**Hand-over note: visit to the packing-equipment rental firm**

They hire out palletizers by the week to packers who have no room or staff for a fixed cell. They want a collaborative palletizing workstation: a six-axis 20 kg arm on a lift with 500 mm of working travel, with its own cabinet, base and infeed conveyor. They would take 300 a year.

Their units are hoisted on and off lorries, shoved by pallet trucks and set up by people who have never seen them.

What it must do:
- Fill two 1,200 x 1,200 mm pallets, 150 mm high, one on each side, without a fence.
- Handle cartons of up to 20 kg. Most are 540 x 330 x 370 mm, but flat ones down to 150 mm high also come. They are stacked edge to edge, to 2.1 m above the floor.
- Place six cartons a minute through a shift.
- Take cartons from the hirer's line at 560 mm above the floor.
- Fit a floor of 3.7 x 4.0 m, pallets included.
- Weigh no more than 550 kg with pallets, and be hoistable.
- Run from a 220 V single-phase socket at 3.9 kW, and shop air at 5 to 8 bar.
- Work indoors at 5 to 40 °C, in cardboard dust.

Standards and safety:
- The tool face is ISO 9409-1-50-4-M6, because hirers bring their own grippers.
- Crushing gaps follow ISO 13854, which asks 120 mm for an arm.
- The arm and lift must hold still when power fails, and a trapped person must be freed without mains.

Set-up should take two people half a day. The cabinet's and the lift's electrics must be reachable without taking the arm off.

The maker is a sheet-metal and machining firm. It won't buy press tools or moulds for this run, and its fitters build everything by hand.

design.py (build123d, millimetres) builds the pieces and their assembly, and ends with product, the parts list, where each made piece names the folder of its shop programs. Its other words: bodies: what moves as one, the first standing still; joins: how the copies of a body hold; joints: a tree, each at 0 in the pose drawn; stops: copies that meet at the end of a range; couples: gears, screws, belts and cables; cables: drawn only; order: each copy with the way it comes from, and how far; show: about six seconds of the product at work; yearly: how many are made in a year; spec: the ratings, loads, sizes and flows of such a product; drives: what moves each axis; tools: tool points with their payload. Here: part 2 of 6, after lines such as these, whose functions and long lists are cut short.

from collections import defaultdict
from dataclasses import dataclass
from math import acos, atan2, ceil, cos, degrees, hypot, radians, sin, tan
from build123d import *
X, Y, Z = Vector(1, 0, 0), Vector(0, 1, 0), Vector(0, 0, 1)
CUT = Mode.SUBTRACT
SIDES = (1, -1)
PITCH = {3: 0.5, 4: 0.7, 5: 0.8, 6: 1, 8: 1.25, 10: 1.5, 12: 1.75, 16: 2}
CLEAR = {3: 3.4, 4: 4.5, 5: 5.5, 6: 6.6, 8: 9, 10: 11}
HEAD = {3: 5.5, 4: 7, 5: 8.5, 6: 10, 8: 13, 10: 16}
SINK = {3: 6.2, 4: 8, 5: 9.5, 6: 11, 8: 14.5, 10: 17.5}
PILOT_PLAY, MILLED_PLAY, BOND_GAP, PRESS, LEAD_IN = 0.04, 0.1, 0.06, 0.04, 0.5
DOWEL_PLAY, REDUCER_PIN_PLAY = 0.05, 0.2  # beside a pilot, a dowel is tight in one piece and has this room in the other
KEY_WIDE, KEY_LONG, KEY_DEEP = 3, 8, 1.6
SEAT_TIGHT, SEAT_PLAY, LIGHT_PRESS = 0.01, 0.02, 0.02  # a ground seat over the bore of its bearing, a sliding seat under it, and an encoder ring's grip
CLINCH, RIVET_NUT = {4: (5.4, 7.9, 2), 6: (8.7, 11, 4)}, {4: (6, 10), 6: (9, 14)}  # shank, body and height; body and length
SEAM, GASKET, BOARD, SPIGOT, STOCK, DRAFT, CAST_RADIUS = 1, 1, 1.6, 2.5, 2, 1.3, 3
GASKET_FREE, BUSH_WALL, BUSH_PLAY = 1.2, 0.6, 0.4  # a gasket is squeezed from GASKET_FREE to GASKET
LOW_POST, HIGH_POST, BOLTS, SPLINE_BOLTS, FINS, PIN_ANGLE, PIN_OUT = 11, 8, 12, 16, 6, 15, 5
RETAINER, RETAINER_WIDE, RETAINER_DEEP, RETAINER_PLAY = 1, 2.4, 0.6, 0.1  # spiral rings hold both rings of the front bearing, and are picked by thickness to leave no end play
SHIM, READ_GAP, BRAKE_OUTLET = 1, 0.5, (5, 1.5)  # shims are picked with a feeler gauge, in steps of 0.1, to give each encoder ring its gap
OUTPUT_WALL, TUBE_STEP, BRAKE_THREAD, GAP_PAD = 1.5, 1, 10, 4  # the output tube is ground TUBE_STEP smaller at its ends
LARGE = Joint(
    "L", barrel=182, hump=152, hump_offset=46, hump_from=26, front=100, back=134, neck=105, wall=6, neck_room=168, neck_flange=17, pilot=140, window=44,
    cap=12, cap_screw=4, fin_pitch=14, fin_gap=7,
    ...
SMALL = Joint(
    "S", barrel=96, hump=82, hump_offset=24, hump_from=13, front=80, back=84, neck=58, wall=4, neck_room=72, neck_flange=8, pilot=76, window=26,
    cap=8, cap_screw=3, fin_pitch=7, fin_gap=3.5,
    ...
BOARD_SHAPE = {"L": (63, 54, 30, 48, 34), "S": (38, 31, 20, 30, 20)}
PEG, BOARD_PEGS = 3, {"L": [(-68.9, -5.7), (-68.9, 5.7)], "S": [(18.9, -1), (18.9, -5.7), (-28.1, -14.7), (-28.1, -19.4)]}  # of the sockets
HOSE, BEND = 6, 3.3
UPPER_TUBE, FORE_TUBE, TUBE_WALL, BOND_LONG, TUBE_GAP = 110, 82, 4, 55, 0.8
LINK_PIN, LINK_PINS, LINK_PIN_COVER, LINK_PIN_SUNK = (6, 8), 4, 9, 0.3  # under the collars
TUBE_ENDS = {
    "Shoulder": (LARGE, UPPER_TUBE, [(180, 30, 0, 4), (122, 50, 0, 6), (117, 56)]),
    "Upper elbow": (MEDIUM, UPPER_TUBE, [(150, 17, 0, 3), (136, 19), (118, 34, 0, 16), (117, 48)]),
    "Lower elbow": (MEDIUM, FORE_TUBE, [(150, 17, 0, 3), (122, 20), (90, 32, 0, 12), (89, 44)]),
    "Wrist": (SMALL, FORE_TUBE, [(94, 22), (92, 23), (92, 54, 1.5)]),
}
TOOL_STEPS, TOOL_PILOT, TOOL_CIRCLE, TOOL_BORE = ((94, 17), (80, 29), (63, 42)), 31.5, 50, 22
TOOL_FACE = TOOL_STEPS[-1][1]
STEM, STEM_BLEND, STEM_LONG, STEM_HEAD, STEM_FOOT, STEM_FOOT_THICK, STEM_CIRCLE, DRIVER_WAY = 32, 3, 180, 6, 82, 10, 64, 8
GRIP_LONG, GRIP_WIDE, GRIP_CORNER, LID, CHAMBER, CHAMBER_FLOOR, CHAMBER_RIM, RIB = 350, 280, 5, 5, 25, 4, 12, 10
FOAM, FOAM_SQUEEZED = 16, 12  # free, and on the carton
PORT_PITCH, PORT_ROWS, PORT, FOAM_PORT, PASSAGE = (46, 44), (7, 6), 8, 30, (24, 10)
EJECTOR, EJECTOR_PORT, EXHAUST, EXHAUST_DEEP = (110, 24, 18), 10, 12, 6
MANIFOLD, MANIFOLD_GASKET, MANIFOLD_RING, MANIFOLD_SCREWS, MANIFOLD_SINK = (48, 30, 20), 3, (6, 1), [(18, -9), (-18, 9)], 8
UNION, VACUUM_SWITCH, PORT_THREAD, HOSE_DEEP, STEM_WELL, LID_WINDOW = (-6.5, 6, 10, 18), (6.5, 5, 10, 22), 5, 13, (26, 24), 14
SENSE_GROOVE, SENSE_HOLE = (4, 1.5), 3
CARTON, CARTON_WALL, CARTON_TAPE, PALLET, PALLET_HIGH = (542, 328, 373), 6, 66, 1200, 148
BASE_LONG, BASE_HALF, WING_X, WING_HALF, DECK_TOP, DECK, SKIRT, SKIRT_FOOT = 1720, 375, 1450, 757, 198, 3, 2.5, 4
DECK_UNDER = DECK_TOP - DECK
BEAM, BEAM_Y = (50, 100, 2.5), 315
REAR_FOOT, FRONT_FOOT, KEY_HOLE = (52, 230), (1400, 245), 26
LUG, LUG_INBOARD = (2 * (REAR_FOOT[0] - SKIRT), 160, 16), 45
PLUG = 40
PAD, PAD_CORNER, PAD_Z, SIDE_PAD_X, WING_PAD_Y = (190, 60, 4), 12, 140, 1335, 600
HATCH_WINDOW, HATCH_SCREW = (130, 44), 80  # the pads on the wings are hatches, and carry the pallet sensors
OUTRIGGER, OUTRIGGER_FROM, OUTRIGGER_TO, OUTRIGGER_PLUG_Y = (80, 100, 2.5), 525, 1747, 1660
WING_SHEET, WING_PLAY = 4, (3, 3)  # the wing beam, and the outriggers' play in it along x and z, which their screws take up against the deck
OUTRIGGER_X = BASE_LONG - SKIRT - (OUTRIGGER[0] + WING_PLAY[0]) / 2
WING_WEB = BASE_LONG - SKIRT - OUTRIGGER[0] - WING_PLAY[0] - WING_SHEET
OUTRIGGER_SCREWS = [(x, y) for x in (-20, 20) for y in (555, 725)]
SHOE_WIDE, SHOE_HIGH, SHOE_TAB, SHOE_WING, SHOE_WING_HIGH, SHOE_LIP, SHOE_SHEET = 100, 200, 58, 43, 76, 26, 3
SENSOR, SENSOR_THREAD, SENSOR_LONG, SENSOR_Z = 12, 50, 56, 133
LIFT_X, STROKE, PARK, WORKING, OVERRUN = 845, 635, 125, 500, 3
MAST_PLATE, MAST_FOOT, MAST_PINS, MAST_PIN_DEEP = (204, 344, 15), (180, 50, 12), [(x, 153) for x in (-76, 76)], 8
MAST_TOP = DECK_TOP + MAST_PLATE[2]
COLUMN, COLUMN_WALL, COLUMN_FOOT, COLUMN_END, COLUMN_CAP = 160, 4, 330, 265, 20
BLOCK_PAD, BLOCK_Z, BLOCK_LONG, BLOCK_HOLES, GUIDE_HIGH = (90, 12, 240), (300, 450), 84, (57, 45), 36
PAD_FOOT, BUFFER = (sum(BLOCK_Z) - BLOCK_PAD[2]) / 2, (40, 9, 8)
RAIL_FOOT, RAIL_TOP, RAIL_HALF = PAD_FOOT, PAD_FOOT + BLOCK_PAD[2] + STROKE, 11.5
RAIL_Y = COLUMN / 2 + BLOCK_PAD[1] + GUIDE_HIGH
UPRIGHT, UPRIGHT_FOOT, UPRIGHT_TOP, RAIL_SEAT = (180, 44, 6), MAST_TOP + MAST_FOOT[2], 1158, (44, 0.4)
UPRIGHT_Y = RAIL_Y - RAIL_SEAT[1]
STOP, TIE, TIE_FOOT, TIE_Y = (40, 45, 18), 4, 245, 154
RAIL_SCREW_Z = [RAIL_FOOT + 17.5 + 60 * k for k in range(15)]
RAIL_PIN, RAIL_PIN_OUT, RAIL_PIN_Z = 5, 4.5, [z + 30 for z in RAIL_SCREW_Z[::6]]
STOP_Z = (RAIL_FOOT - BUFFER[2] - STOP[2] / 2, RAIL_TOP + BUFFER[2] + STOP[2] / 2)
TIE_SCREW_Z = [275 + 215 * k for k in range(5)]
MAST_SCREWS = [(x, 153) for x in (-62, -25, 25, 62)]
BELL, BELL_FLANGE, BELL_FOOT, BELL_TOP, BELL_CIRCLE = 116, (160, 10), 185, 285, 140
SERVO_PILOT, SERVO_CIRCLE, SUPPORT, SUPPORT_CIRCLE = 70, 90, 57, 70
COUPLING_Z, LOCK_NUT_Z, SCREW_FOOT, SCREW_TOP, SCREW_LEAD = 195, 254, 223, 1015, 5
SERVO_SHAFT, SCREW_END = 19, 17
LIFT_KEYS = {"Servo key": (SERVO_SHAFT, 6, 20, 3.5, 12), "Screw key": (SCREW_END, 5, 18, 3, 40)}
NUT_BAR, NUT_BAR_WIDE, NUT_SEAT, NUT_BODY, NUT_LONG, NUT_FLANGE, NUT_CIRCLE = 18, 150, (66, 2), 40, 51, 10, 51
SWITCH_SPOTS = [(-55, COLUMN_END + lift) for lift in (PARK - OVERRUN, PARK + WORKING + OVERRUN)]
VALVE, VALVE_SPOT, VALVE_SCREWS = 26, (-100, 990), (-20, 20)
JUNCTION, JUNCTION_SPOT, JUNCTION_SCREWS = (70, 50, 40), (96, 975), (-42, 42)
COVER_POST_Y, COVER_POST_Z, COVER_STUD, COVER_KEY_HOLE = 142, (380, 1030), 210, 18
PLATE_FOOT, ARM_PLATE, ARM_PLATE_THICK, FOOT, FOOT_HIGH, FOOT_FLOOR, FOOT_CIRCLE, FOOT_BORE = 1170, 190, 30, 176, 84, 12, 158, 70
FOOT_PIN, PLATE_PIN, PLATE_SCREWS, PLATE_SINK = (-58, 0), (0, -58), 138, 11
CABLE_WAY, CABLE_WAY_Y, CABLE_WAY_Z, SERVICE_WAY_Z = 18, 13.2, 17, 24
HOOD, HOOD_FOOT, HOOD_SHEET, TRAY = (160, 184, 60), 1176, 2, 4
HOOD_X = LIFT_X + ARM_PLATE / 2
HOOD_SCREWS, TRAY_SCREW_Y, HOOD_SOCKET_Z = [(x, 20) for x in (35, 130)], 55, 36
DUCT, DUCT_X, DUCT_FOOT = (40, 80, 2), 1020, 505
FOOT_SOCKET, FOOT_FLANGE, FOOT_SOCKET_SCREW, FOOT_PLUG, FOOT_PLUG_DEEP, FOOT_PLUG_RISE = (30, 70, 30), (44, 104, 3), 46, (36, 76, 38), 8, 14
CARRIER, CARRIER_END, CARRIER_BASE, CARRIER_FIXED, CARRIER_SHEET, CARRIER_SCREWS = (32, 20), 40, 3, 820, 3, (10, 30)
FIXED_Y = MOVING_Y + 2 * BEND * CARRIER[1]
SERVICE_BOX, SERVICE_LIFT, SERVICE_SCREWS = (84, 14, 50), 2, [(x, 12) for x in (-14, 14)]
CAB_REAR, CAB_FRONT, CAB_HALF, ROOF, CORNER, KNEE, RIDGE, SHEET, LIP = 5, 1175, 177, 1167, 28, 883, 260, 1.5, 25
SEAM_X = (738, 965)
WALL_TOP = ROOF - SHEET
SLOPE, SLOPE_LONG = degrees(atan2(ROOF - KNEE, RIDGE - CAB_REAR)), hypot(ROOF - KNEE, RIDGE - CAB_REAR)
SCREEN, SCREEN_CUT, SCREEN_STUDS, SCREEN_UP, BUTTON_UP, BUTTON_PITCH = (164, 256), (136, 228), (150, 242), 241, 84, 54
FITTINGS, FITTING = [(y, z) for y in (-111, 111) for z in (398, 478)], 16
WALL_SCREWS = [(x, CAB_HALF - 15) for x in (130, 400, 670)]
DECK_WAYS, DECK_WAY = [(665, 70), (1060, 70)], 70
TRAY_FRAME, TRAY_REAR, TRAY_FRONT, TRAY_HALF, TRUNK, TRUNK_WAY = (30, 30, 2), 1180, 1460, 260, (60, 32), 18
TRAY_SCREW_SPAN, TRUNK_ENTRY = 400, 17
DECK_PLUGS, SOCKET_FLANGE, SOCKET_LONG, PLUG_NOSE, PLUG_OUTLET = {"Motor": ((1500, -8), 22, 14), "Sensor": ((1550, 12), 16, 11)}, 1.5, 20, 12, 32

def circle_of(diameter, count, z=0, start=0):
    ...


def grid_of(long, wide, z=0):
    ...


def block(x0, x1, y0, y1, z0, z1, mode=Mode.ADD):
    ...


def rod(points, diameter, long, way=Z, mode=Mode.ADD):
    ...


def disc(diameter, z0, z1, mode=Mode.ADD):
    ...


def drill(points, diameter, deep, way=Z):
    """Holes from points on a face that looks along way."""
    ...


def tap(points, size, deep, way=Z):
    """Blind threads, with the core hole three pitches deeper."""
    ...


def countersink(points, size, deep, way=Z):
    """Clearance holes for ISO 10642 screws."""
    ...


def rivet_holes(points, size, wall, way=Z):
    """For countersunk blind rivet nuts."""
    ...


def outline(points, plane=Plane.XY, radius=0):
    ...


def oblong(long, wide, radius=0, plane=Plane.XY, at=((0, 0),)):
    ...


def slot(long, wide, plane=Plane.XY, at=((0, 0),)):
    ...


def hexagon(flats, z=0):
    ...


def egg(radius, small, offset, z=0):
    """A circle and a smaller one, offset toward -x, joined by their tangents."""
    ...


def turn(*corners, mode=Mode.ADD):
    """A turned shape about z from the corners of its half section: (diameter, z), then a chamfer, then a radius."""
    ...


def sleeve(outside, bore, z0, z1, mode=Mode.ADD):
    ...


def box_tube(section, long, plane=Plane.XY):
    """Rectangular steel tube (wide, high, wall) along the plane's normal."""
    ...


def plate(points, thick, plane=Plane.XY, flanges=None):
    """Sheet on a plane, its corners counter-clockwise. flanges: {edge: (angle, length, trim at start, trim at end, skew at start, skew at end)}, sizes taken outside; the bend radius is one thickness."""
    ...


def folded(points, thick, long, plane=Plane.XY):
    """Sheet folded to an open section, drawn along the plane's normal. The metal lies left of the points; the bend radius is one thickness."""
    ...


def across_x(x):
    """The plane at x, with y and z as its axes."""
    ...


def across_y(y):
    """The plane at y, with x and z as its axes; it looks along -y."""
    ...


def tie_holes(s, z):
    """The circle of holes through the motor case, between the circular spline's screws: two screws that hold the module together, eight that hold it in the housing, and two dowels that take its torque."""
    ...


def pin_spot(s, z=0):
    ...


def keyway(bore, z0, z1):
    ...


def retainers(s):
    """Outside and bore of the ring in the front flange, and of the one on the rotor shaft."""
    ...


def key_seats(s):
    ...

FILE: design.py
def make_rotor_shaft(s):
    """Its nose runs in the output flange's seal, and its tail holds the bearing of the output tube. The front bearing lies between its collar and a retaining ring."""
    nose, tip, foot = s.nose_seal[0], s.hub_seat + 1.5, s.wave_foot - 1
    front, rear, rotor, tail = s.front_bearing[0] + SEAT_TIGHT, s.rear_bearing[0] + SEAT_TIGHT, s.front_bearing[0] - 2, s.tail - SEAT_PLAY
    seat_foot, seat_top = s.bearing_foot - RETAINER - 1, s.rear_bearing_z + s.rear_bearing[2] + 1
    pocket, floor = s.tail_bearing[1] + SEAT_TIGHT, s.tail_bearing_z - 0.5
    with BuildPart() as part:
        turn((s.shaft_bore, tip), (nose, tip, LEAD_IN), (nose, foot), (s.wave_seat + PRESS, foot, LEAD_IN), (s.wave_seat + PRESS, s.wave_top), (s.seal[0], s.wave_top, LEAD_IN), (s.seal[0], seat_foot),
             (front, seat_foot, 0.3), (front, s.bearing_top), (s.collar, s.bearing_top), (s.collar, s.stack[0]), (rotor, s.stack[0]), (rotor, s.rear_bearing_z, 0.3), (rear, s.rear_bearing_z),
             (rear, seat_top), (tail, seat_top), (tail, s.shaft_top, 0.3), (pocket, s.shaft_top, 0.3), (pocket, floor), (s.shaft_bore, floor))
        sleeve(s.collar, retainers(s)[1][1], s.bearing_foot - RETAINER, s.bearing_foot + RETAINER_PLAY, CUT)
        for seat, z in key_seats(s):
            extrude(slot(KEY_LONG, KEY_WIDE, Plane((seat / 2 - KEY_DEEP, 0, z), Z, X)), KEY_WIDE, mode=CUT)
    return part.part


def make_rear_flange(s):
    """Carries the rear bearing, with its wave washer, and the brake."""
    foot, (_, bearing, wide, _) = s.rear_bearing_z, s.rear_bearing
    spigot, pilot, (module, housing, dowels) = s.stator + BOND_GAP - PILOT_PLAY, s.bulkhead_bore - MILLED_PLAY, tie_holes(s, s.seat)
    with BuildPart() as part:
        turn((bearing, foot, LEAD_IN), (spigot, foot, LEAD_IN), (spigot, s.case_top), (s.case, s.case_top, LEAD_IN), (s.case, s.seat, LEAD_IN), (pilot, s.seat), (pilot, s.brake_foot, 1),
             (bearing - 7, s.brake_foot, 0.3), (bearing - 7, foot + wide + 1), (bearing, foot + wide + 1))
        drill(module + housing, CLEAR[s.bolt], s.rear_flange)
        drill(module, SINK[s.bolt], s.bolt + 1)
        drill(dowels, s.dowel[0], s.rear_flange)
        tap(circle_of(s.brake_circle, 3, s.brake_foot), s.brake_screw, BRAKE_THREAD)
    return part.part


def make_wave_washer(s):
    """Drawn flat; it preloads both rotor bearings."""
    with BuildPart() as part:
        sleeve(s.rear_bearing[1] - 0.6, s.rear_bearing[1] - 5, 0, 1)
    return part.part


def brake_outlet(s, out=0):
    return Vector(0, s.brake / 2 - 4, s.brake_top + out)


def make_brake(s):
    """Spring-applied brake: mounting plate, armature and magnet yoke. Its lead leaves the back, within the yoke's outline, and so passes the bulkhead's bore."""
    with BuildPart() as part:
        sleeve(s.brake, s.tail + 7, s.brake_foot, s.brake_top)
        rod([brake_outlet(s)], *BRAKE_OUTLET)
        disc(s.brake_circle - 7, s.brake_foot + 3.9, s.brake_foot + 8.1, CUT)
        sleeve(s.brake + 1, s.brake - 2, s.brake_foot + 4, s.brake_foot + 8, CUT)
        drill(circle_of(s.brake_circle, 3, s.brake_top), CLEAR[s.brake_screw], s.brake_high)
        drill(circle_of(s.post_circle, 3, s.brake_top, 60), 3, 8)
    return part.part


def make_brake_disc(s):
    with BuildPart() as part:
        sleeve(s.tail + 6, s.tail, s.brake_foot + 1, s.brake_foot + 11)
        sleeve(s.brake_circle - 9, s.tail, s.brake_foot + 4, s.brake_foot + 8)
        keyway(s.tail, s.brake_foot + 1, s.brake_foot + 11)
    return part.part


def make_motor_ring(s):
    """Pressed on until its lip meets the shaft's end; a puller takes it off."""
    bore, lip = s.tail - SEAT_PLAY - LIGHT_PRESS, s.tail_bearing[1] + 0.6
    with BuildPart() as part:
        turn((bore, s.brake_top + 1, 0.3), (s.tail + 5, s.brake_top + 1), (s.tail + 5, s.shaft_top - 1), (s.tail + 8, s.shaft_top - 1), (s.tail + 8, s.shaft_top + 1), (lip, s.shaft_top + 1),
             (lip, s.shaft_top), (bore, s.shaft_top))
    return part.part


def make_output_ring(s):
    """Pressed on until its hub holds its shim and the tail bearing against the tube's shoulder."""
    bore, top = s.tube + SEAT_TIGHT - LIGHT_PRESS, s.tube_top - READ_GAP
    with BuildPart() as part:
        turn((bore, s.shaft_top + SHIM, 0.3), (s.tube + 2, s.shaft_top + SHIM), (s.tube + 2, s.shaft_top + 2), (s.tail - 1, s.shaft_top + 2), (s.tail - 1, top), (bore, top))
    return part.part


def make_encoder_reader(s):
    """One board with a read head over each ring. Shims under its standoffs set the motor ring's gap, and then the output ring's shim sets the other."""
    with BuildPart() as part:
        sleeve(s.post_circle + 8, s.tube + 2, s.reader_z, s.reader_z + BOARD)
        block(-2.5, 2.5, s.tail / 2 + 0.5, s.tail / 2 + 4, s.shaft_top + 1 + READ_GAP, s.reader_z)
        block(-2.5, 2.5, 0.5 - s.tail / 2, -s.tube / 2 - 1.5, s.tube_top, s.reader_z)
        block(-5, 5, -s.post_circle / 2 - 2, -s.post_circle / 2 + 3, s.reader_z + BOARD, s.reader_z + BOARD + 4)
        drill(circle_of(s.post_circle, 3, s.reader_z + BOARD, 60), 3.2, BOARD)
    return part.part


def make_drive_board(s):
    radius, small, offset, flat, hole = BOARD_SHAPE[s.board]
    with BuildPart() as part:
        extrude(egg(radius, small, offset), BOARD)
        block(flat, radius, -radius, radius, 0, BOARD, CUT)
        disc(hole, 0, BOARD, CUT)
        drill(circle_of(s.post_circle, 3, BOARD, 60), 3.2, BOARD)
        drill([(x, y, BOARD) for x, y in BOARD_PEGS[s.board]], PEG, BOARD)
    return part.part


# ================================================================ arm: links
def link_pins(end):
    """The mouths of the holes that clock a link tube to its socket, measured from the neck's face."""
    _, tube, outside = TUBE_ENDS[end]
    return circle_of(tube, LINK_PINS, outside[-1][1] - LINK_PIN_COVER, 45)


def outward(spot):
    return Vector(spot.X, spot.Y).normalized()


def drill_for_pins(spots):
    for spot in spots:
        drill([spot], LINK_PIN[0], 2 * LINK_PIN[1], outward(spot))


def collar_ring(s):
    """The O-ring on which a collar sits: its bore and cord."""
    cord = 2 if s.plate > 6 else 1.5
    return s.mouth - 1.6 * cord, cord


def make_socket(end):
    """Bolts to a neck; the link tube is bonded over it and pinned"""
    s, tube, _ = TUBE_ENDS[end]
    spigot, foot, (root, cord) = tube - 2 * TUBE_WALL - 0.3, s.tube_from, collar_ring(s)
    hub, bore, pilot = s.out_circle - HEAD[s.bolt] - 1, spigot - 9, s.pilot - MILLED_PLAY
    with BuildPart() as part:
        turn((bore, -SPIGOT, 1), (pilot, -SPIGOT, LEAD_IN), (pilot, 0), (s.ring, 0, 0.3), (s.ring, s.socket_flange, LEAD_IN), (hub, s.socket_flange), (hub, foot), (spigot, foot),
             (spigot, foot + BOND_LONG, 1), (bore, foot + BOND_LONG, 1))
        sleeve(s.ring + 1, root, s.socket_flange / 2 - 0.65 * cord, s.socket_flange / 2 + 0.65 * cord, CUT)
        drill(circle_of(s.out_circle, BOLTS, s.socket_flange), CLEAR[s.bolt], s.socket_flange)
        drill(pin_spot(s, s.socket_flange), s.pin, s.socket_flange)
        drill_for_pins(link_pins(end))
    return part.part


def make_collar(end):
    """Covers the socket with its screws and pins. It sits on an O-ring, and slides back along the tube."""
    s, tube, outside = TUBE_ENDS[end]
    heads, top = s.socket_flange + s.bolt + 1, outside[-1][1]
    room = [(s.mouth, heads), (tube + 1, heads)] if s is not LARGE else [(s.mouth, outside[0][1] - 2), (tube + 1, top - 9)]
    with BuildPart() as part:
        turn((s.mouth, 0, LEAD_IN), (outside[0][0], 0, 0.3), *outside, (tube + 1, top, LEAD_IN), *room[::-1])
    return part.part


def tube_pins(near, far, span):
    return link_pins(near) + [Vector(p.X, p.Y, span - p.Z) for p in link_pins(far)]


def make_link_tube(near, far, span):
    """z runs from the near neck's face. The holes of both ends are reamed in one jig, and alone set the link's length and keep the joints parallel: the sawn ends stand TUBE_GAP off the sockets' shoulders."""
    (near_size, tube, _), far_size = TUBE_ENDS[near], TUBE_ENDS[far][0]
    with BuildPart() as part:
        sleeve(tube, tube - 2 * TUBE_WALL, near_size.tube_from + TUBE_GAP, span - far_size.tube_from - TUBE_GAP)
        drill_for_pins(tube_pins(near, far, span))
    return part.part


def foot_screws(z):
    return circle_of(FOOT_CIRCLE, 8, z, 22.5)


def make_foot():
    s = LARGE
    with BuildPart() as part:
        turn((FOOT_BORE - 10, -SPIGOT, 1), (FOOT_BORE - MILLED_PLAY, -SPIGOT, LEAD_IN), (FOOT_BORE - MILLED_PLAY, 0), (FOOT, 0, LEAD_IN), (FOOT, FOOT_HIGH, 1), (s.pilot, FOOT_HIGH, LEAD_IN),
             (s.pilot, FOOT_FLOOR), (FOOT_BORE - 10, FOOT_FLOOR, 1))
        tap(circle_of(s.out_circle, BOLTS, FOOT_HIGH), s.bolt, 15)
        drill(pin_spot(s, FOOT_HIGH), s.pin, PIN_OUT + 2)
        tap(foot_screws(0), 10, 24, -Z)
        drill([(*FOOT_PIN, FOOT_FLOOR)], 8, FOOT_FLOOR)
    return part.part


def make_tool_flange():
    """Its face is ISO 9409-1-50-4-M6; it hangs below z = 0."""
    s, ((big, big_z), (middle, middle_z), (small, _)) = SMALL, TOOL_STEPS
    with BuildPart() as part:
        turn((s.pilot, 0, LEAD_IN), (big, 0, LEAD_IN), (big, -big_z, 3), (middle, -big_z), (middle, -middle_z, 3), (small, -middle_z), (small, -TOOL_FACE, 1), (TOOL_PILOT, -TOOL_FACE, LEAD_IN),
             (TOOL_PILOT, 6 - TOOL_FACE), (TOOL_BORE, 6 - TOOL_FACE), (TOOL_BORE, 4 - middle_z), (s.pilot - 12, 4 - middle_z), (s.pilot - 12, -4), (s.pilot, -4))
        tap(circle_of(s.out_circle, BOLTS), s.bolt, 9.5)
        drill(pin_spot(s), s.pin, PIN_OUT + 2)
        tap(circle_of(TOOL_CIRCLE, 4, -TOOL_FACE, 45), 6, 10.5, -Z)
        drill(circle_of(TOOL_CIRCLE, 1, -TOOL_FACE), 6, 7, -Z)
    return part.part


# ================================================================ gripper
def stem_screws(z):
    return circle_of(STEM_CIRCLE, 4, z)


def make_stem():
    """Turned in one piece, so that no weld lies at the root; a driver reaches the head's screws through the foot."""
    pilot, head, under, (well, deep) = TOOL_PILOT - PILOT_PLAY, TOOL_STEPS[-1][0], STEM_LONG - STEM_HEAD, STEM_WELL
    with BuildPart() as part:
        turn((TOOL_BORE, deep + 2), (well, deep), (well, 0, LEAD_IN), (STEM_FOOT, 0, LEAD_IN), (STEM_FOOT, STEM_FOOT_THICK, 1), (STEM, STEM_FOOT_THICK, 0, STEM_BLEND),
             (STEM, under, 0, STEM_BLEND), (head, under), (head, STEM_LONG, LEAD_IN), (pilot, STEM_LONG), (pilot, STEM_LONG + 4, LEAD_IN), (TOOL_BORE, STEM_LONG + 4, 1))
        drill(circle_of(TOOL_CIRCLE, 4, STEM_LONG, 45), CLEAR[6], STEM_HEAD)
        drill(circle_of(TOOL_CIRCLE, 1, STEM_LONG), 6 + DOWEL_PLAY, STEM_HEAD)
        drill(circle_of(TOOL_CIRCLE, 4, STEM_FOOT_THICK, 45), DRIVER_WAY, STEM_FOOT_THICK)
        drill(stem_screws(STEM_FOOT_THICK), CLEAR[6], STEM_FOOT_THICK)
    return part.part


def ports(z):
    return [Vector((i - (PORT_ROWS[0] - 1) / 2) * PORT_PITCH[0], (j - (PORT_ROWS[1] - 1) / 2) * PORT_PITCH[1], z) for i in range(PORT_ROWS[0]) for j in range(PORT_ROWS[1])]


def lid_screws(z):
    x, y = (GRIP_LONG - CHAMBER_RIM) / 2, (GRIP_WIDE - CHAMBER_RIM) / 2
    return [Vector(i, j * k, z) for i in (-x, -x / 3, x / 3, x) for j in (y, PORT_PITCH[1]) for k in SIDES]


def chamber_rooms(z):
    """Three rooms between two ribs."""
    long, rib, edge = GRIP_LONG - 2 * CHAMBER_RIM, PORT_PITCH[1], GRIP_WIDE / 2 - CHAMBER_RIM
    spans = [(-edge, -rib - RIB / 2), (RIB / 2 - rib, rib - RIB / 2), (rib + RIB / 2, edge)]
    return [oblong(long, b - a, 9, Plane.XY.offset(z), [(0, (a + b) / 2)]) for a, b in spans]


EJECTOR_X = CHAMBER_RIM - GRIP_LONG / 2
EJECTOR_SCREWS = [(EJECTOR_X + x, 0) for x in (25, 95)]
PASSAGES = [(x, y * PORT_PITCH[1]) for x in (-110, 110) for y in SIDES]


def sense_groove():
    """Above the foam, it joins the vacuum switch to two opposite foam cells below their check valves. The switch reads full vacuum only while a carton seals both, and so the twelve cells that they span."""
    x, y, wide = PORT_PITCH[0] / 2, 1.5 * PORT_PITCH[1], SENSE_GROOVE[0]
    with BuildSketch() as sketch:
        SlotCenterToCenter(2 * x, wide)
        for k in SIDES:
            with Locations((k * x, k * y / 2)):
                SlotCenterToCenter(y, wide, rotation=90)
            with Locations((k * 1.25 * x, k * y)):
                SlotCenterToCenter(x / 2, wide)
    return sketch.sketch


def make_chamber():
    """The vacuum chamber, open at the top; its underside lies at z = 0."""
    with BuildPart() as part:
        extrude(oblong(GRIP_LONG, GRIP_WIDE, GRIP_CORNER), CHAMBER)
        for room in chamber_rooms(CHAMBER):
            extrude(room, CHAMBER_FLOOR - CHAMBER, mode=CUT)
        extrude(oblong(PASSAGE[0], RIB + 2, 0, Plane.XY.offset(CHAMBER), PASSAGES), -PASSAGE[1], mode=CUT)
        drill(ports(CHAMBER_FLOOR), PORT, CHAMBER_FLOOR)
        tap(lid_screws(CHAMBER), 4, 9)
        drill([(x, y, CHAMBER_FLOOR) for x, y in EJECTOR_SCREWS + MANIFOLD_SCREWS], 4, CHAMBER_FLOOR)
        extrude(sense_groove(), SENSE_GROOVE[1], mode=CUT)
        drill([(VACUUM_SWITCH[0], 0, CHAMBER_FLOOR)], SENSE_HOLE, CHAMBER_FLOOR)
        drill([(-GRIP_LONG / 2, 0, CHAMBER_FLOOR + EJECTOR[2] / 2)], EXHAUST, CHAMBER_RIM, -X)
    return part.part


def make_lid():
    with BuildPart() as part:
        extrude(oblong(GRIP_LONG, GRIP_WIDE, GRIP_CORNER), LID)
        extrude(slot(STEM_WELL[0], LID_WINDOW), LID, mode=CUT)
        drill(stem_screws(LID), CLINCH[6][0], LID)
        countersink(lid_screws(LID), 4, LID)
    return part.part


def make_lid_gasket():
    with BuildPart() as part:
        extrude(oblong(GRIP_LONG - 1, GRIP_WIDE - 1, GRIP_CORNER), GASKET_FREE)
        for room in chamber_rooms(0):
            extrude(room, GASKET_FREE, mode=CUT)
        drill(lid_screws(GASKET_FREE), CLEAR[4], GASKET_FREE)
    return part.part


def make_foam_pad():
    with BuildPart() as part:
        extrude(oblong(GRIP_LONG - 2, GRIP_WIDE - 2, GRIP_CORNER), FOAM)
        drill(ports(FOAM), FOAM_PORT, FOAM)
    return part.part


def make_check_valve():
    """Ball check insert: it shuts a port that the carton doesn't cover."""
    with BuildPart() as part:
        turn((3, 0), (PORT + 2 * PRESS, 0), (PORT + 2 * PRESS, CHAMBER_FLOOR), (11, CHAMBER_FLOOR), (11, 13), (2, 13), (2, 11.5), (6, 9.5), (6, 4), (3, 2.5))
    return part.part


def make_ejector():
    """Multi-stage ejector, with a filter in each suction port; the exhaust is at x = 0."""
    long, wide, high = EJECTOR
    with BuildPart() as part:
        block(0, long, -wide / 2, wide / 2, 0, high)
        rod([(long, 0, HOSE)], 11, EJECTOR_PORT, X)
        drill([(long + EJECTOR_PORT, 0, HOSE)], HOSE, EJECTOR_PORT, X)
        drill([(0, 0, high / 2)], EXHAUST, EXHAUST_DEEP, -X)
        drill([(0, 0, high / 2)], EXHAUST - 4, 18, -X)
        drill([(x - EJECTOR_X, y, high) for x, y in EJECTOR_SCREWS], CLEAR[4], high)
        drill([(x - EJECTOR_X, y, high) for x, y in EJECTOR_SCREWS], SINK[4], 6)
        drill([(x, wide / 2, high / 2) for x in (45, 60, 75)], 8, wide, Y)
    return part.part

def make_exhaust_sleeve():
    """Seals the ejector's exhaust through the chamber's rim."""
    long = CHAMBER_RIM + EXHAUST_DEEP - 1
    with BuildPart() as part:
        turn((EXHAUST - 4, 0), (EXHAUST + 0.6, 0, 0.8), (EXHAUST + 0.6, long), (EXHAUST - 4, long))
    return part.part


def manifold_ports():
    """Mouth, the way it looks, thread and depth of the core hole: hose union, nipple to the ejector, and vacuum switch."""
    long, _, high = MANIFOLD
    return [(Vector(UNION[0], 0, high), Z, UNION[1], high - HOSE + 3), (Vector(-long / 2, 0, HOSE), -X, 6, long / 2 + UNION[0]), (Vector(VACUUM_SWITCH[0], 0, high), Z, VACUUM_SWITCH[1], high)]


def ring_seat():
    """For the O-ring round the sensing hole: diameter and depth."""
    bore, cord = MANIFOLD_RING
    return bore + 2 * cord, 0.8 * cord


def make_manifold():
    """Stands on the chamber's floor. It leads the hose's air to the ejector, and the sensing groove to the vacuum switch"""
    long, wide, high = MANIFOLD
    with BuildPart() as part:
        extrude(oblong(long, wide), high)
        for mouth, way, size, deep in manifold_ports():
            drill([mouth], size, PORT_THREAD + 1.5, way)
            drill([mouth], size - PITCH[size], deep, way)
        drill([(VACUUM_SWITCH[0], 0, 0)], *ring_seat(), -Z)
        drill([(x, y, high) for x, y in MANIFOLD_SCREWS], CLEAR[4], high)
        drill([(x, y, high) for x, y in MANIFOLD_SCREWS], SINK[4], MANIFOLD_SINK)
    return part.part


def make_manifold_gasket():
    """The lid squeezes it by a third; it shuts the chamber off from the stem"""
    with BuildPart() as part:
        extrude(oblong(*MANIFOLD[:2], 2), MANIFOLD_GASKET)
        extrude(slot(STEM_WELL[0], LID_WINDOW), MANIFOLD_GASKET, mode=CUT)
    return part.part


def make_hose_union():
    """Push-in fitting for the 6 mm hose, tightened by its inner hexagon"""
    _, size, body, high = UNION
    with BuildPart() as part:
        turn((3, -PORT_THREAD), (size, -PORT_THREAD, LEAD_IN), (size, 0), (body, 0), (body, high - 3, LEAD_IN), (HOSE + 1.5, high - 3), (HOSE + 1.5, high - 1), (body, high - 1), (body, high),
             (HOSE, high, LEAD_IN), (HOSE, high - HOSE_DEEP), (3, high - HOSE_DEEP))
        extrude(hexagon(3), high - HOSE_DEEP, mode=CUT)
    return part.part


def make_vacuum_switch():
    """Its cable plugs into the top"""
    _, size, body, high = VACUUM_SWITCH
    with BuildPart() as part:
        turn((0, 0), (2, 0), (2, -PORT_THREAD), (size, -PORT_THREAD, LEAD_IN), (size, 0), (body - 2, 0), (body - 2, 4), (body, 4), (body, high - 5, LEAD_IN), (body - 3, high - 5), (body - 3, high), (0, high))
        extrude(hexagon(body - 2), 4)
    return part.part


def make_air_nipple():
    """Screwed into the manifold; its stem is pushed into the ejector's port"""
    long = -EJECTOR_X - EJECTOR[0] - MANIFOLD[0] / 2 - 1
    with BuildPart() as part:
        turn((0, -PORT_THREAD), (6, -PORT_THREAD, LEAD_IN), (6, 0), (HOSE, long, LEAD_IN), (0, long))
        extrude(hexagon(8), 4)
        disc(3.5, -PORT_THREAD, long, CUT)
    return part.part


def make_carton():
    (long, wide, high), wall = CARTON, CARTON_WALL
    with BuildPart() as part:
        block(-long / 2, long / 2, -wide / 2, wide / 2, -high, 0)
        block(wall - long / 2, long / 2 - wall, wall - wide / 2, wide / 2 - wall, wall - high, -wall, CUT)
        block(-long / 2, long / 2, -1, 1, -high, wall - high, CUT)
        for j in SIDES:
            for k in SIDES:  # the slits under the top flaps, each side of the tape
                block(j * long / 2, j * (long - wall) / 2, k * CARTON_TAPE / 2, k * (wide / 2 - wall), -4, -8, CUT)
    return part.part


def make_pallet():
    half, deck = PALLET / 2, PALLET_HIGH - 39
    with BuildPart() as part:
        block(-half, half, -half, half, 0, PALLET_HIGH)
        for side in SIDES:
            block(-half, half, side * 88, side * 400, 0, deck, CUT)
            block(side * 182, side * 428, -half, half, 41, deck + 1, CUT)
    return part.part


# ================================================================ base
def deck_screws():
    """For the cabinet's walls, from below, and for the outriggers and the conveyor's frame, from above."""
    walls = [(x, y * k, DECK_TOP) for x, y in WALL_SCREWS for k in SIDES]
    outriggers = [(OUTRIGGER_X + x, y * k, DECK_TOP) for x, y in OUTRIGGER_SCREWS for k in SIDES]
    tray = [(x, k * TRAY_SCREW_SPAN / 2, DECK_TOP) for x in (TRAY_REAR + TRAY_FRAME[0] / 2, TRAY_FRONT - TRAY_FRAME[0] / 2) for k in SIDES]
    return walls, outriggers, tray


def make_deck():
    half = [(0, BASE_HALF), (WING_X, BASE_HALF), (WING_X, WING_HALF), (BASE_LONG, WING_HALF)]
    with BuildPart() as part:
        extrude(outline([(x, -y) for x, y in half] + half[::-1], Plane.XY.offset(DECK_UNDER), 4), DECK)
        for (x, y), hole in ((REAR_FOOT, PLUG), (FRONT_FOOT, KEY_HOLE)):
            drill([(x, k * y, DECK_TOP) for k in SIDES], hole, DECK)
        drill([(LIFT_X, 0, DECK_TOP)], BELL + 6, DECK)
        drill([(x, y, DECK_TOP) for x, y in DECK_WAYS], DECK_WAY, DECK)
        for spot, size, _ in DECK_PLUGS.values():
            drill([(*spot, DECK_TOP)], size + 0.3, DECK)
        for spots, hole in zip(deck_screws(), (CLEAR[6] + 1, CLEAR[6] + 1, CLINCH[6][0])):
            drill(spots, hole, DECK)
    return part.part


def hatch_screws(x, sides=SIDES):
    return [Vector(x, k * WING_PAD_Y + j * HATCH_SCREW, PAD_Z) for k in sides for j in SIDES]


def make_side_skirt(side):
    """Runs along the base and round the wing; the outrigger passes its notch."""
    end = BASE_LONG - SKIRT
    with BuildPart() as part:
        folded([(end, WING_HALF), (WING_X, WING_HALF), (WING_X, BASE_HALF), (SKIRT, BASE_HALF)], SKIRT, DECK_UNDER - SKIRT_FOOT, Plane.XY.offset(SKIRT_FOOT))
        block(WING_WEB + WING_SHEET, end, WING_HALF - SKIRT, WING_HALF, DECK_UNDER - OUTRIGGER[1] - WING_PLAY[1], DECK_UNDER, CUT)
        extrude(oblong(*HATCH_WINDOW, 6, across_x(WING_X), [(WING_PAD_Y, PAD_Z)]), SKIRT, mode=CUT)
        drill(hatch_screws(WING_X, (1,)), CLINCH[4][0], SKIRT, -X)
        if side < 0:
            mirror(about=Plane.XZ, mode=Mode.REPLACE)
    return part.part


def make_end_skirt(half):
    with BuildPart() as part:
        extrude(oblong(2 * half, DECK_UNDER - SKIRT_FOOT, 0, Plane.YZ), SKIRT)
    return part.part


def make_beam(long):
    """Stiffens the deck from below"""
    with BuildPart() as part:
        box_tube(BEAM, long, Plane.YZ)
        drill([(long / 2, 0, -BEAM[1] / 2)], 8, BEAM[2], -Z)
    return part.part


def make_foot_lug():
    """Lies under both webs of the long beam; the rear ones are welded to the rear skirt too. Its thread lies on the origin"""
    with BuildPart() as part:
        extrude(oblong(LUG[0], LUG[1], 6, at=[(0, LUG[1] / 2 - LUG_INBOARD)]), -LUG[2])
        drill([(0, 0, 0)], 16, LUG[2])
    return part.part


def make_levelling_foot(size, pad, pad_high, high):
    with BuildPart() as part:
        turn((0, 0), (pad, 0, 1), (pad, pad_high, 2), (size, pad_high), (size, high, 1), (0, high))
        extrude(hexagon(size / 2, high), -size / 2, mode=CUT)
    return part.part


def make_pallet_pad():
    long, high, thick = PAD
    with BuildPart() as part:
        extrude(oblong(long, high, PAD_CORNER), thick)
    return part.part


def make_sensor_hatch():
    """Comes off outward with the pallet sensor and its plug, and lets a hand under the deck."""
    long, high, thick = PAD
    with BuildPart() as part:
        extrude(oblong(long, high, PAD_CORNER), thick)
        drill([(0, SENSOR_Z - PAD_Z, thick)], SENSOR, thick)
        countersink([(k * HATCH_SCREW, 0, thick) for k in SIDES], 4, thick)
    return part.part


def make_wing_beam():
    """Makes a closed box with deck and front skirt, from wing tip to wing tip: the long beams end on it, and the outriggers slide into it"""
    under, half = DECK_UNDER - OUTRIGGER[1] - WING_PLAY[1] - WING_SHEET, WING_HALF - SKIRT
    with BuildPart() as part:
        folded([(WING_WEB, DECK_UNDER), (WING_WEB, under), (BASE_LONG - SKIRT, under)], WING_SHEET, 2 * half, across_y(half))
    return part.part


def make_outrigger():
    """Lies along y, and serves left and right."""
    with BuildPart() as part:
        box_tube(OUTRIGGER, OUTRIGGER_TO - OUTRIGGER_FROM, across_y(OUTRIGGER_TO))
        rivet_holes([(x, y, OUTRIGGER[1] / 2) for x, y in OUTRIGGER_SCREWS], 6, OUTRIGGER[2])
        drill([(0, OUTRIGGER_PLUG_Y, OUTRIGGER[1] / 2)], PLUG, OUTRIGGER[2])
    return part.part


def make_shoe():
    """The outrigger's foot, with a tab for an M16 floor anchor."""
    half, rise = SHOE_WIDE / 2, SHOE_HIGH - SHOE_WING_HIGH - 2 * SHOE_SHEET
    with BuildPart() as part:
        plate([(-half, 0), (half, 0), (half, SHOE_HIGH), (-half, SHOE_HIGH)], SHOE_SHEET, across_y(SHOE_SHEET),
              {0: (-90, SHOE_TAB), 1: (90, SHOE_WING, 3, rise), 2: (90, SHOE_LIP), 3: (90, SHOE_WING, rise, 3)})
        drill([(0, 35, SHOE_SHEET)], 18, SHOE_SHEET)
    return part.part


def make_plug():
    with BuildPart() as part:
        turn((0, 0), (PLUG - 10, 0), (PLUG - 8, 2), (PLUG + 10, 2, 1), (PLUG + 10, 0), (PLUG + 0.4, 0), (PLUG + 0.4, -8, 0.8), (PLUG - 3, -8), (PLUG - 3, -1.5), (0, -1.5))
    return part.part


def make_grommet(hole, wall, long):
    """Lines a cable way"""
    with BuildPart() as part:
        turn((hole - 2 * wall, 3, 0.5), (hole + 8, 3, 2), (hole + 8, 0), (hole + 0.4, 0), (hole + 0.4, -long, 0.5), (hole - 2 * wall, -long, 0.5))
    return part.part


def make_sensor():
    """M12 x 1 barrel sensor; its face is at z = 0."""
    with BuildPart() as part:
        turn((0, 0), (SENSOR, 0, 0.5), (SENSOR, -SENSOR_THREAD), (8, -SENSOR_THREAD), (8, -SENSOR_LONG), (0, -SENSOR_LONG))
    return part.part


# ================================================================ lift; its axis is the origin
def mast_screws(z):
    return [Vector(x, y, z) for x, y in MAST_SCREWS]


def mast_pins(z):
    return [Vector(x, y, z) for x, y in MAST_PINS]


def both_sides(spots):
    return spots + [p.rotate(Axis.Z, 180) for p in spots]


def bell_screws(z):
    return circle_of(BELL_CIRCLE, 4, z, 45)


def block_screws(y):
    return [Vector(p.X, y, z + p.Y) for z in BLOCK_Z for p in grid_of(*BLOCK_HOLES)]


def stop_screws(z):
    return [Vector(x, UPRIGHT_Y + UPRIGHT[2], z) for x in (-11, 11)]


def rail_pins(y):
    """The rail is pushed against them."""
    return [Vector(-RAIL_HALF - RAIL_PIN / 2, y, z) for z in RAIL_PIN_Z]


def tie_screws(x, sides=SIDES):
    return [Vector(x, k * TIE_Y, z) for k in sides for z in TIE_SCREW_Z]


def cover_screws(x, sides=SIDES):
    """Long studs through the mast hold the front cover; their nuts face the electrics, behind holes in the partition."""
    return [Vector(x, k * COVER_POST_Y, z) for k in sides for z in COVER_POST_Z]


def nut_screws(z):
    return [p for start in (-45, 0, 45) for p in circle_of(NUT_CIRCLE, 2, z, start)]


def make_mast_plate():
    """Faced, bored and drilled on the welded base, so that it locates bell and uprights to each other."""
    long, wide, thick = MAST_PLATE
    with BuildPart() as part:
        extrude(oblong(long, wide, 8), thick)
        turn((0, 0), (BELL + MILLED_PLAY, 0), (BELL + MILLED_PLAY, thick - LEAD_IN), (BELL + MILLED_PLAY + 2 * LEAD_IN, thick), (0, thick), mode=CUT)
        drill(bell_screws(thick), 8, thick)
        drill(both_sides(mast_screws(thick)), 10, thick)
        drill(both_sides(mast_pins(thick)), 8, MAST_PIN_DEEP + 1)
    return part.part


def make_upright_foot():
    """Faced and drilled on the welded upright, square to the rail's seat."""
    long, wide, thick = MAST_FOOT
    with BuildPart() as part:
        extrude(oblong(long, wide, 0, at=[(0, UPRIGHT_Y + UPRIGHT[1] - wide / 2)]), thick)
        drill(mast_screws(thick), CLEAR[10], thick)
        drill(mast_pins(thick), 8, thick)
    return part.part


def make_upright():
    """Channel with a ground seat for a size 25 rail."""
    wide, deep, wall = UPRIGHT
    with BuildPart() as part:
        block(-wide / 2, wide / 2, UPRIGHT_Y, UPRIGHT_Y + deep, UPRIGHT_FOOT, UPRIGHT_TOP)
        block(wall - wide / 2, wide / 2 - wall, UPRIGHT_Y + wall, UPRIGHT_Y + deep, UPRIGHT_FOOT, UPRIGHT_TOP, CUT)
        block(-RAIL_SEAT[0] / 2, RAIL_SEAT[0] / 2, UPRIGHT_Y, RAIL_Y, UPRIGHT_FOOT, UPRIGHT_TOP, CUT)
        drill([(0, UPRIGHT_Y + wall, z) for z in RAIL_SCREW_Z], CLEAR[6], wall, Y)
        drill([p for z in STOP_Z for p in stop_screws(z)], CLEAR[8], wall, Y)
        drill(rail_pins(UPRIGHT_Y + wall), RAIL_PIN, wall, Y)
        for k in SIDES:
            drill(tie_screws(k * wide / 2, (1,)), 6, wall, k * X)
            drill(cover_screws(k * wide / 2, (1,)), CLEAR[6] + 1, wall, k * X)
    return part.part


def valve_screws(x):
    return [Vector(x, VALVE_SPOT[0], VALVE_SPOT[1] + z) for z in VALVE_SCREWS]


def junction_screws(x):
    return [Vector(x, JUNCTION_SPOT[0], JUNCTION_SPOT[1] + z) for z in JUNCTION_SCREWS]


def bracket_screws(x):
    return [Vector(x, FIXED_Y - y, CARRIER_FIXED + CARRIER_END / 2) for y in (0, 20)]


def make_tie():
    """Closes the two uprights to a box; the front one carries the lift's switches, the valve, the junction box and the energy chain."""
    x, high = UPRIGHT[0] / 2, UPRIGHT_TOP - TIE_FOOT
    with BuildPart() as part:
        extrude(oblong(2 * (UPRIGHT_Y + UPRIGHT[1] - 2), high, 5, across_x(x), [(0, TIE_FOOT + high / 2)]), TIE)
        extrude(oblong(230, 180, 40, across_x(x), [(0, z) for z in (505, 725)]), TIE, mode=CUT)
        extrude(oblong(130, 200, 40, across_x(x), [(0, 1020)]), TIE, mode=CUT)
        drill(tie_screws(x + TIE), CLEAR[6], TIE, X)
        drill(cover_screws(x + TIE), CLEAR[6] + 1, TIE, X)
        drill([(x + TIE, y, z) for y, z in SWITCH_SPOTS], SENSOR, TIE, X)
        drill(valve_screws(x + TIE) + junction_screws(x + TIE) + bracket_screws(x + TIE), 4, TIE, X)
    return part.part


def make_stop_block():
    """Reaches past the guide blocks to the end of the column's pad."""
    long, deep, high = STOP
    with BuildPart() as part:
        block(-long / 2, long / 2, RAIL_Y - deep, RAIL_Y, -high / 2, high / 2)
        tap([(p.X, RAIL_Y, 0) for p in stop_screws(0)], 8, 17, Y)
    return part.part


def make_buffer():
    long, deep, high = BUFFER
    with BuildPart() as part:
        block(-long / 2, long / 2, RAIL_Y - STOP[1], RAIL_Y - STOP[1] + deep, 0, high)
    return part.part


def rail_section(play):
    half = [(RAIL_HALF, 0), (RAIL_HALF, -10), (9, -13), (RAIL_HALF, -16), (RAIL_HALF, -22 - play)]
    return [(x + play, RAIL_Y + y) for x, y in half] + [(-x - play, RAIL_Y + y) for x, y in half[::-1]]


def make_guide_rail():
    with BuildPart() as part:
        extrude(outline(rail_section(0), Plane.XY.offset(RAIL_FOOT)), RAIL_TOP - RAIL_FOOT)
        drill([(0, RAIL_Y, z) for z in RAIL_SCREW_Z], 6, 13, Y)
    return part.part


def make_guide_block():
    face, half = RAIL_Y - GUIDE_HIGH, BLOCK_LONG / 2
    with BuildPart() as part:
        block(-35, 35, face, face + 14, -29, 29)
        block(-23, 23, face + 0.5, RAIL_Y - 5.5, -half, half)
        extrude(outline(rail_section(0.04), Plane.XY.offset(-half)), BLOCK_LONG, mode=CUT)
        drill([(p.X, face + 14, p.Y) for p in grid_of(*BLOCK_HOLES)], CLEAR[6], 14, Y)
    return part.part


def make_column():
    with BuildPart() as part:
        box_tube((COLUMN, COLUMN, COLUMN_WALL), PLATE_FOOT - COLUMN_CAP - COLUMN_FOOT - NUT_BAR, Plane.XY.offset(COLUMN_FOOT + NUT_BAR))
    return part.part


def make_column_skirt():
    """Carries the column's walls on below the nut bar, behind the lower guide blocks; the lift's switches see its edge."""
    with BuildPart() as part:
        box_tube((COLUMN, COLUMN, COLUMN_WALL), COLUMN_FOOT - NUT_SEAT[1] - COLUMN_END, Plane.XY.offset(COLUMN_END))
    return part.part


def plate_screws(z):
    """They hold the whole arm on the column; J1 is turned until a straight driver passes the barrel."""
    return grid_of(PLATE_SCREWS, PLATE_SCREWS, z)


def make_column_cap():
    with BuildPart() as part:
        extrude(oblong(COLUMN, COLUMN, 2 * COLUMN_WALL), -COLUMN_CAP)
        disc(FOOT_BORE, -COLUMN_CAP, 0, CUT)
        drill(plate_screws(0), 10, COLUMN_CAP)
        drill([FOOT_PIN, PLATE_PIN], 8, COLUMN_CAP)
    return part.part


def make_block_pad():
    """Faced and tapped on the welded column, so that the two guides run parallel."""
    wide, thick, long = BLOCK_PAD
    with BuildPart() as part:
        block(-wide / 2, wide / 2, COLUMN / 2, COLUMN / 2 + thick, PAD_FOOT, PAD_FOOT + long)
        drill(block_screws(COLUMN / 2 + thick), 6, thick, Y)
    return part.part


def make_nut_bar():
    """Welded between column and skirt, set in for a corner seam behind each pad, and then spot-faced and bored in one holding with the pads."""
    bore, top, (seat, deep) = NUT_BODY + MILLED_PLAY, COLUMN_FOOT + NUT_BAR, NUT_SEAT
    with BuildPart() as part:
        extrude(oblong(COLUMN, NUT_BAR_WIDE, 2 * COLUMN_WALL, Plane.XY.offset(top)), -NUT_BAR - deep)
        turn((0, COLUMN_FOOT - deep), (seat, COLUMN_FOOT - deep), (seat, COLUMN_FOOT), (bore, COLUMN_FOOT, LEAD_IN), (bore, top), (0, top), mode=CUT)
        drill(nut_screws(top), 6, NUT_BAR)
    return part.part


def make_motor_bell():
    """Holds the servo below and the screw's support bearing above. For service, the column is propped at the top and the brake released: the bell then rises out of the deck with the servo on it."""
    flange, thick = BELL_FLANGE
    with BuildPart() as part:
        turn((SERVO_PILOT + 0.02, BELL_FOOT, LEAD_IN), (BELL, BELL_FOOT, 1), (BELL, MAST_TOP), (flange, MAST_TOP, LEAD_IN), (flange, MAST_TOP + thick, 1), (BELL - 20, MAST_TOP + thick),
             (BELL - 20, BELL_TOP, 1), (SUPPORT + 0.02, BELL_TOP, LEAD_IN), (SUPPORT + 0.02, BELL_TOP - 22), (SERVO_PILOT + 0.02, BELL_TOP - 22))
        drill(bell_screws(MAST_TOP + thick), CLEAR[8], thick)
        tap(circle_of(SUPPORT_CIRCLE, 4, BELL_TOP, 45), 6, 13)
        tap(circle_of(SERVO_CIRCLE, 4, BELL_FOOT, 45), 6, 14, -Z)
        drill([(BELL / 2, 0, COUPLING_Z + LIFT_KEYS["Screw key"][-1])], 14, (BELL - SERVO_PILOT) / 2 + 2, X)
    return part.part


def make_servo():
    """80 frame; its flange is at z = 0."""
    with BuildPart() as part:
        extrude(oblong(80, 80, 6), -8)
        extrude(oblong(80, 80, 0, Plane.XY.offset(-8)), -147)
        extrude(oblong(30, 30, 7, Plane.XY.offset(-8), [(p.X, p.Y) for p in grid_of(80, 80)]), -147, mode=CUT)
        disc(SERVO_PILOT, 0, 3)
        block(-52, -40, -12, 12, -135, -105)
        disc(SERVO_SHAFT + 0.1, -20, 3, CUT)
        drill(circle_of(SERVO_CIRCLE, 4, 0, 45), CLEAR[6], 8)
    return part.part


def key_place(key, origin=0):
    """The middle of a lift key's underside, for a piece whose origin lies at that height."""
    shaft, _, _, deep, z = LIFT_KEYS[key]
    return Vector(shaft / 2 - deep, 0, COUPLING_Z + z - origin)


def key_slot(key, origin=0):
    _, wide, long, _, _ = LIFT_KEYS[key]
    extrude(slot(long, wide, Plane(key_place(key, origin), Z, X)), wide, mode=CUT)


def make_servo_shaft():
    with BuildPart() as part:
        turn((0, -19.9), (SERVO_SHAFT, -19.9), (SERVO_SHAFT, 35, 1), (0, 35))
        key_slot("Servo key", BELL_FOOT)
    return part.part


def make_coupling():
    """Each hub has a keyway, and a set screw on the key; the jaws still drive if the spider fails."""
    with BuildPart() as part:
        turn((SERVO_SHAFT, 0), (40, 0, 1), (40, 17), (36, 17), (36, 33), (40, 33), (40, 50, 1), (SCREW_END, 50), (SCREW_END, 26), (SERVO_SHAFT, 26))
        for (shaft, wide, _, deep, z), end in zip(LIFT_KEYS.values(), (0, 50)):
            block(0, shaft / 2 - deep + wide + 0.3, -wide / 2, wide / 2, end, 26, CUT)
            drill([(20, 0, z)], 6, 20 - shaft / 2, X)
    return part.part


def make_ball_screw():
    shoulder = BELL_TOP + 15
    with BuildPart() as part:
        turn((0, SCREW_FOOT), (SCREW_END, SCREW_FOOT, 1), (SCREW_END, LOCK_NUT_Z - 3), (20, LOCK_NUT_Z - 3), (20, shoulder), (25, shoulder), (25, SCREW_TOP, 2), (0, SCREW_TOP))
        key_slot("Screw key")
    return part.part


def make_ball_nut():
    with BuildPart() as part:
        turn((25.1, -NUT_FLANGE), (62, -NUT_FLANGE), (62, 0), (NUT_BODY, 0), (NUT_BODY, NUT_LONG - NUT_FLANGE, 1), (25.1, NUT_LONG - NUT_FLANGE))
        for k in SIDES:
            block(-40, 40, k * 24, k * 40, -NUT_FLANGE, 0, CUT)
        drill(nut_screws(0), CLEAR[6], NUT_FLANGE)
    return part.part


def make_support_housing():
    with BuildPart() as part:
        extrude(oblong(68, 68, 8), 14)
        disc(SUPPORT, -19, 0)
        turn((0, -19), (30.1, -19), (30.1, -12.05), (38, -12.05), (38, 8.05), (30.1, 8.05), (30.1, 14), (0, 14), mode=CUT)
        drill(circle_of(SUPPORT_CIRCLE, 4, 14, 45), CLEAR[6], 14)
    return part.part


def make_support_sleeve():
    with BuildPart() as part:
        turn((20, -20), (30, -20), (30, -12), (37.9, -12), (37.9, 8), (30, 8), (30, 15), (20, 15))
    return part.part


def make_valve():
    """Its back lies on z = 0, and its ports look along x."""
    with BuildPart() as part:
        block(-32, 32, -13, 13, 0, VALVE)
        block(-14, 14, -11, 11, VALVE, 62)
        for k in SIDES:
            rod([(k * 32, 0, 13)], 12, 12, k * X)
        drill([(x, 0, VALVE) for x in VALVE_SCREWS], CLEAR[4], VALVE)
    return part.part


def make_junction_box():
    """Its back lies on z = 0; the cables plug into its -x side."""
    long, wide, high = JUNCTION
    with BuildPart() as part:
        extrude(oblong(long + 26, 20, 4), 2)
        extrude(oblong(long, wide, 3), high)
        drill([(x, 0, 2) for x in JUNCTION_SCREWS], CLEAR[4], 2)
    return part.part


def make_carrier_end():
    """An end piece of the energy chain, with the comb that the cables are tied to. It stands on z = 0 with its base toward +y"""
    wide, high = CARRIER
    with BuildPart() as part:
        block(-wide / 2, wide / 2, -high / 2, high / 2 + CARRIER_BASE, 0, CARRIER_END)
        extrude(oblong(wide - 4, high - 6, 1), CARRIER_END, mode=CUT)
        drill(carrier_screws(), 4, CARRIER_BASE + 3, Y)
    return part.part


def carrier_screws(out=0):
    return [Vector(0, CARRIER[1] / 2 + CARRIER_BASE + out, z) for z in CARRIER_SCREWS]


def make_carrier_bracket():
    """Holds the energy chain's fixed end off the front tie"""
    x, end = UPRIGHT[0] / 2 + TIE, Vector(DUCT_X - LIFT_X, FIXED_Y, CARRIER_FIXED)
    y = FIXED_Y + carrier_screws(CARRIER_SHEET)[0].Y
    with BuildPart() as part:
        folded([(end.X + CARRIER[0] / 2, y), (x, y), (x, FIXED_Y - 30)], CARRIER_SHEET, CARRIER_END, Plane.XY.offset(CARRIER_FIXED))
        drill([end + p for p in carrier_screws(CARRIER_SHEET)], CLEAR[4], CARRIER_SHEET, Y)
        drill(bracket_screws(x + CARRIER_SHEET), CLEAR[4], CARRIER_SHEET, X)
    return part.part


# ================================================================ arm plate and hood
def make_arm_plate():
    half = ARM_PLATE / 2
    with BuildPart() as part:
        extrude(oblong(ARM_PLATE, ARM_PLATE, 4), ARM_PLATE_THICK)
        disc(FOOT_BORE, 0, ARM_PLATE_THICK, CUT)
        for spots, way in ((foot_screws(0), -Z), (plate_screws(ARM_PLATE_THICK), Z)):
            drill(spots, CLEAR[10], ARM_PLATE_THICK, way)
            drill(spots, SINK[10], PLATE_SINK, way)
        drill([(*pin, ARM_PLATE_THICK) for pin in (FOOT_PIN, PLATE_PIN)], 8, ARM_PLATE_THICK)
        drill([(half, k * CABLE_WAY_Y, CABLE_WAY_Z) for k in SIDES], CABLE_WAY, half - 20, X)
        drill([(0, half, SERVICE_WAY_Z)], 8, half - 20, Y)
        tap([(half, k * TRAY_SCREW_Y, HOOD_FOOT + 14 - PLATE_FOOT) for k in SIDES], 6, 15, X)
        tap([(x, half, z + SERVICE_LIFT) for x, z in SERVICE_SCREWS], 5, 12, Y)
    return part.part


def make_hood_tray():
    """Its rear flange bears on the arm plate at x = 0."""
    long, half = HOOD[0] - HOOD_SHEET - 1, HOOD[1] / 2 - HOOD_SHEET
    with BuildPart() as part:
        plate([(0, -half), (long, -half), (long, half), (0, half)], TRAY, Plane.XY, {0: (90, 32, TRAY), 2: (90, 32, 0, TRAY), 3: (90, 24, TRAY, TRAY)})
        block(0, 16, -28, 28, 0, 24, CUT)
        extrude(oblong(DUCT[0] - 8, DUCT[1] - 8, 4, at=[(DUCT_X - HOOD_X, 0)]), TRAY, mode=CUT)
        drill(socket_screws(DUCT_X - HOOD_X, TRAY), 4, TRAY)
        drill([(TRAY, k * TRAY_SCREW_Y, 14) for k in SIDES], CLEAR[6], TRAY, X)
        for k in SIDES:
            drill([(x, k * half, z) for x, z in HOOD_SCREWS], 4, TRAY, k * Y)
    return part.part


def make_hood():
    long, wide, high = HOOD
    with BuildPart() as part:
        plate([(0, -wide / 2), (long, -wide / 2), (long, wide / 2), (0, wide / 2)], HOOD_SHEET, Plane((0, 0, high), X, -Z),
              {0: (90, high, 0.5, 0.5), 1: (90, high, 0.5, 0.5), 2: (90, high, 0.5, 0.5), 3: (90, high - 26, 0.5, 0.5)})
        for k in SIDES:
            drill([(x, k * wide / 2, z) for x, z in HOOD_SCREWS], CLEAR[4], HOOD_SHEET, k * Y)
        drill([(long, 0, HOOD_SOCKET_Z)], FITTING + 0.3, HOOD_SHEET, X)
    return part.part


def make_duct():
    """Leads harness and hose down through the roof to the energy chain"""
    with BuildPart() as part:
        box_tube(DUCT, HOOD_FOOT - DUCT_FOOT)
        drill([(0, -DUCT[1] / 2, z) for z in CARRIER_SCREWS], CLEAR[4], DUCT[2], -Y)
    return part.part


def socket_screws(x, z):
    return [Vector(x, k * FOOT_SOCKET_SCREW, z) for k in SIDES]

def make_foot_socket():
    """Its flange lies on z = 0; the energy chain's lines end in it from below"""
    (long, wide, deep), thick = FOOT_SOCKET, FOOT_FLANGE[2]
    with BuildPart() as part:
        extrude(oblong(long, wide, 4), -deep)
        extrude(oblong(*FOOT_FLANGE[:2], 5), thick)
        extrude(oblong(long, wide, 4), thick + FOOT_PLUG_DEEP)
        chamfer(part.edges().group_by(Axis.Z)[-1], 1)
        drill(socket_screws(0, thick), CLEAR[4], thick)
    return part.part


def make_foot_plug():
    """Stands on the socket's flange; the arm's lines leave its side"""
    long, wide, high = FOOT_PLUG
    with BuildPart() as part:
        extrude(oblong(long, wide, 6), high)
        chamfer(part.edges().group_by(Axis.Z)[-1], 2)
        extrude(oblong(FOOT_SOCKET[0] + 0.2, FOOT_SOCKET[1] + 0.2, 4), FOOT_PLUG_DEEP + 0.5, mode=CUT)
    return part.part


def make_tool_socket():
    with BuildPart() as part:
        extrude(oblong(34, 34, 4), 16)
        turn((0, 0), (FITTING, 0), (FITTING, -14), (0, -14))
        drill([(0, 0, 16)], 20, 2)
    return part.part


def make_service_box():
    """Its back lies on y = 0."""
    long, deep, high = SERVICE_BOX
    with BuildPart() as part:
        extrude(oblong(long, high, 6, across_y(deep), [(0, high / 2)]), deep)
        chamfer(part.edges().group_by(Axis.Y)[-1], 2)
        drill([(x, deep, z) for x, z in SERVICE_SCREWS], CLEAR[5], deep, Y)
        drill([(x, deep, z) for x, z in SERVICE_SCREWS], SINK[5], 7, Y)
    return part.part


# ================================================================ cabinet
CONSOLE = Plane((CAB_REAR, 0, KNEE), (cos(radians(SLOPE)), 0, sin(radians(SLOPE))), (-sin(radians(SLOPE)), 0, cos(radians(SLOPE))))
BUTTONS = [(BUTTON_UP, BUTTON_PITCH * k) for k in (2, 1, 0, -1, -2)]


def on_console(points, z=0):
    return [CONSOLE.from_local_coords((p[0], p[1], z)) for p in points]


def screen_studs():
    return [(SCREEN_UP + p.X, p.Y) for p in grid_of(*SCREEN_STUDS)]


def side_wall():
    """The wall on the +y side, folded at the floor and along both chamfers."""
    rear, top = CAB_REAR + CORNER, RIDGE + CORNER - SHEET / tan(radians(SLOPE))
    across, skew = CORNER * sin(radians(SLOPE)), CORNER * cos(radians(SLOPE)) - 1
    plate([(rear, DECK_TOP), (SEAM_X[0] - 1, DECK_TOP), (SEAM_X[0] - 1, WALL_TOP), (top, WALL_TOP), (rear, KNEE)], SHEET, across_y(CAB_HALF),
          {0: (90, LIP + 2, 2, 2), 3: (degrees(atan2(CORNER, across)), hypot(CORNER, across), 2.5, 1, skew, skew), 4: (45, hypot(CORNER, CORNER), 1, 0.5)})
    drill([(x, y, DECK_TOP + SHEET) for x, y in WALL_SCREWS], CLINCH[6][0], SHEET)
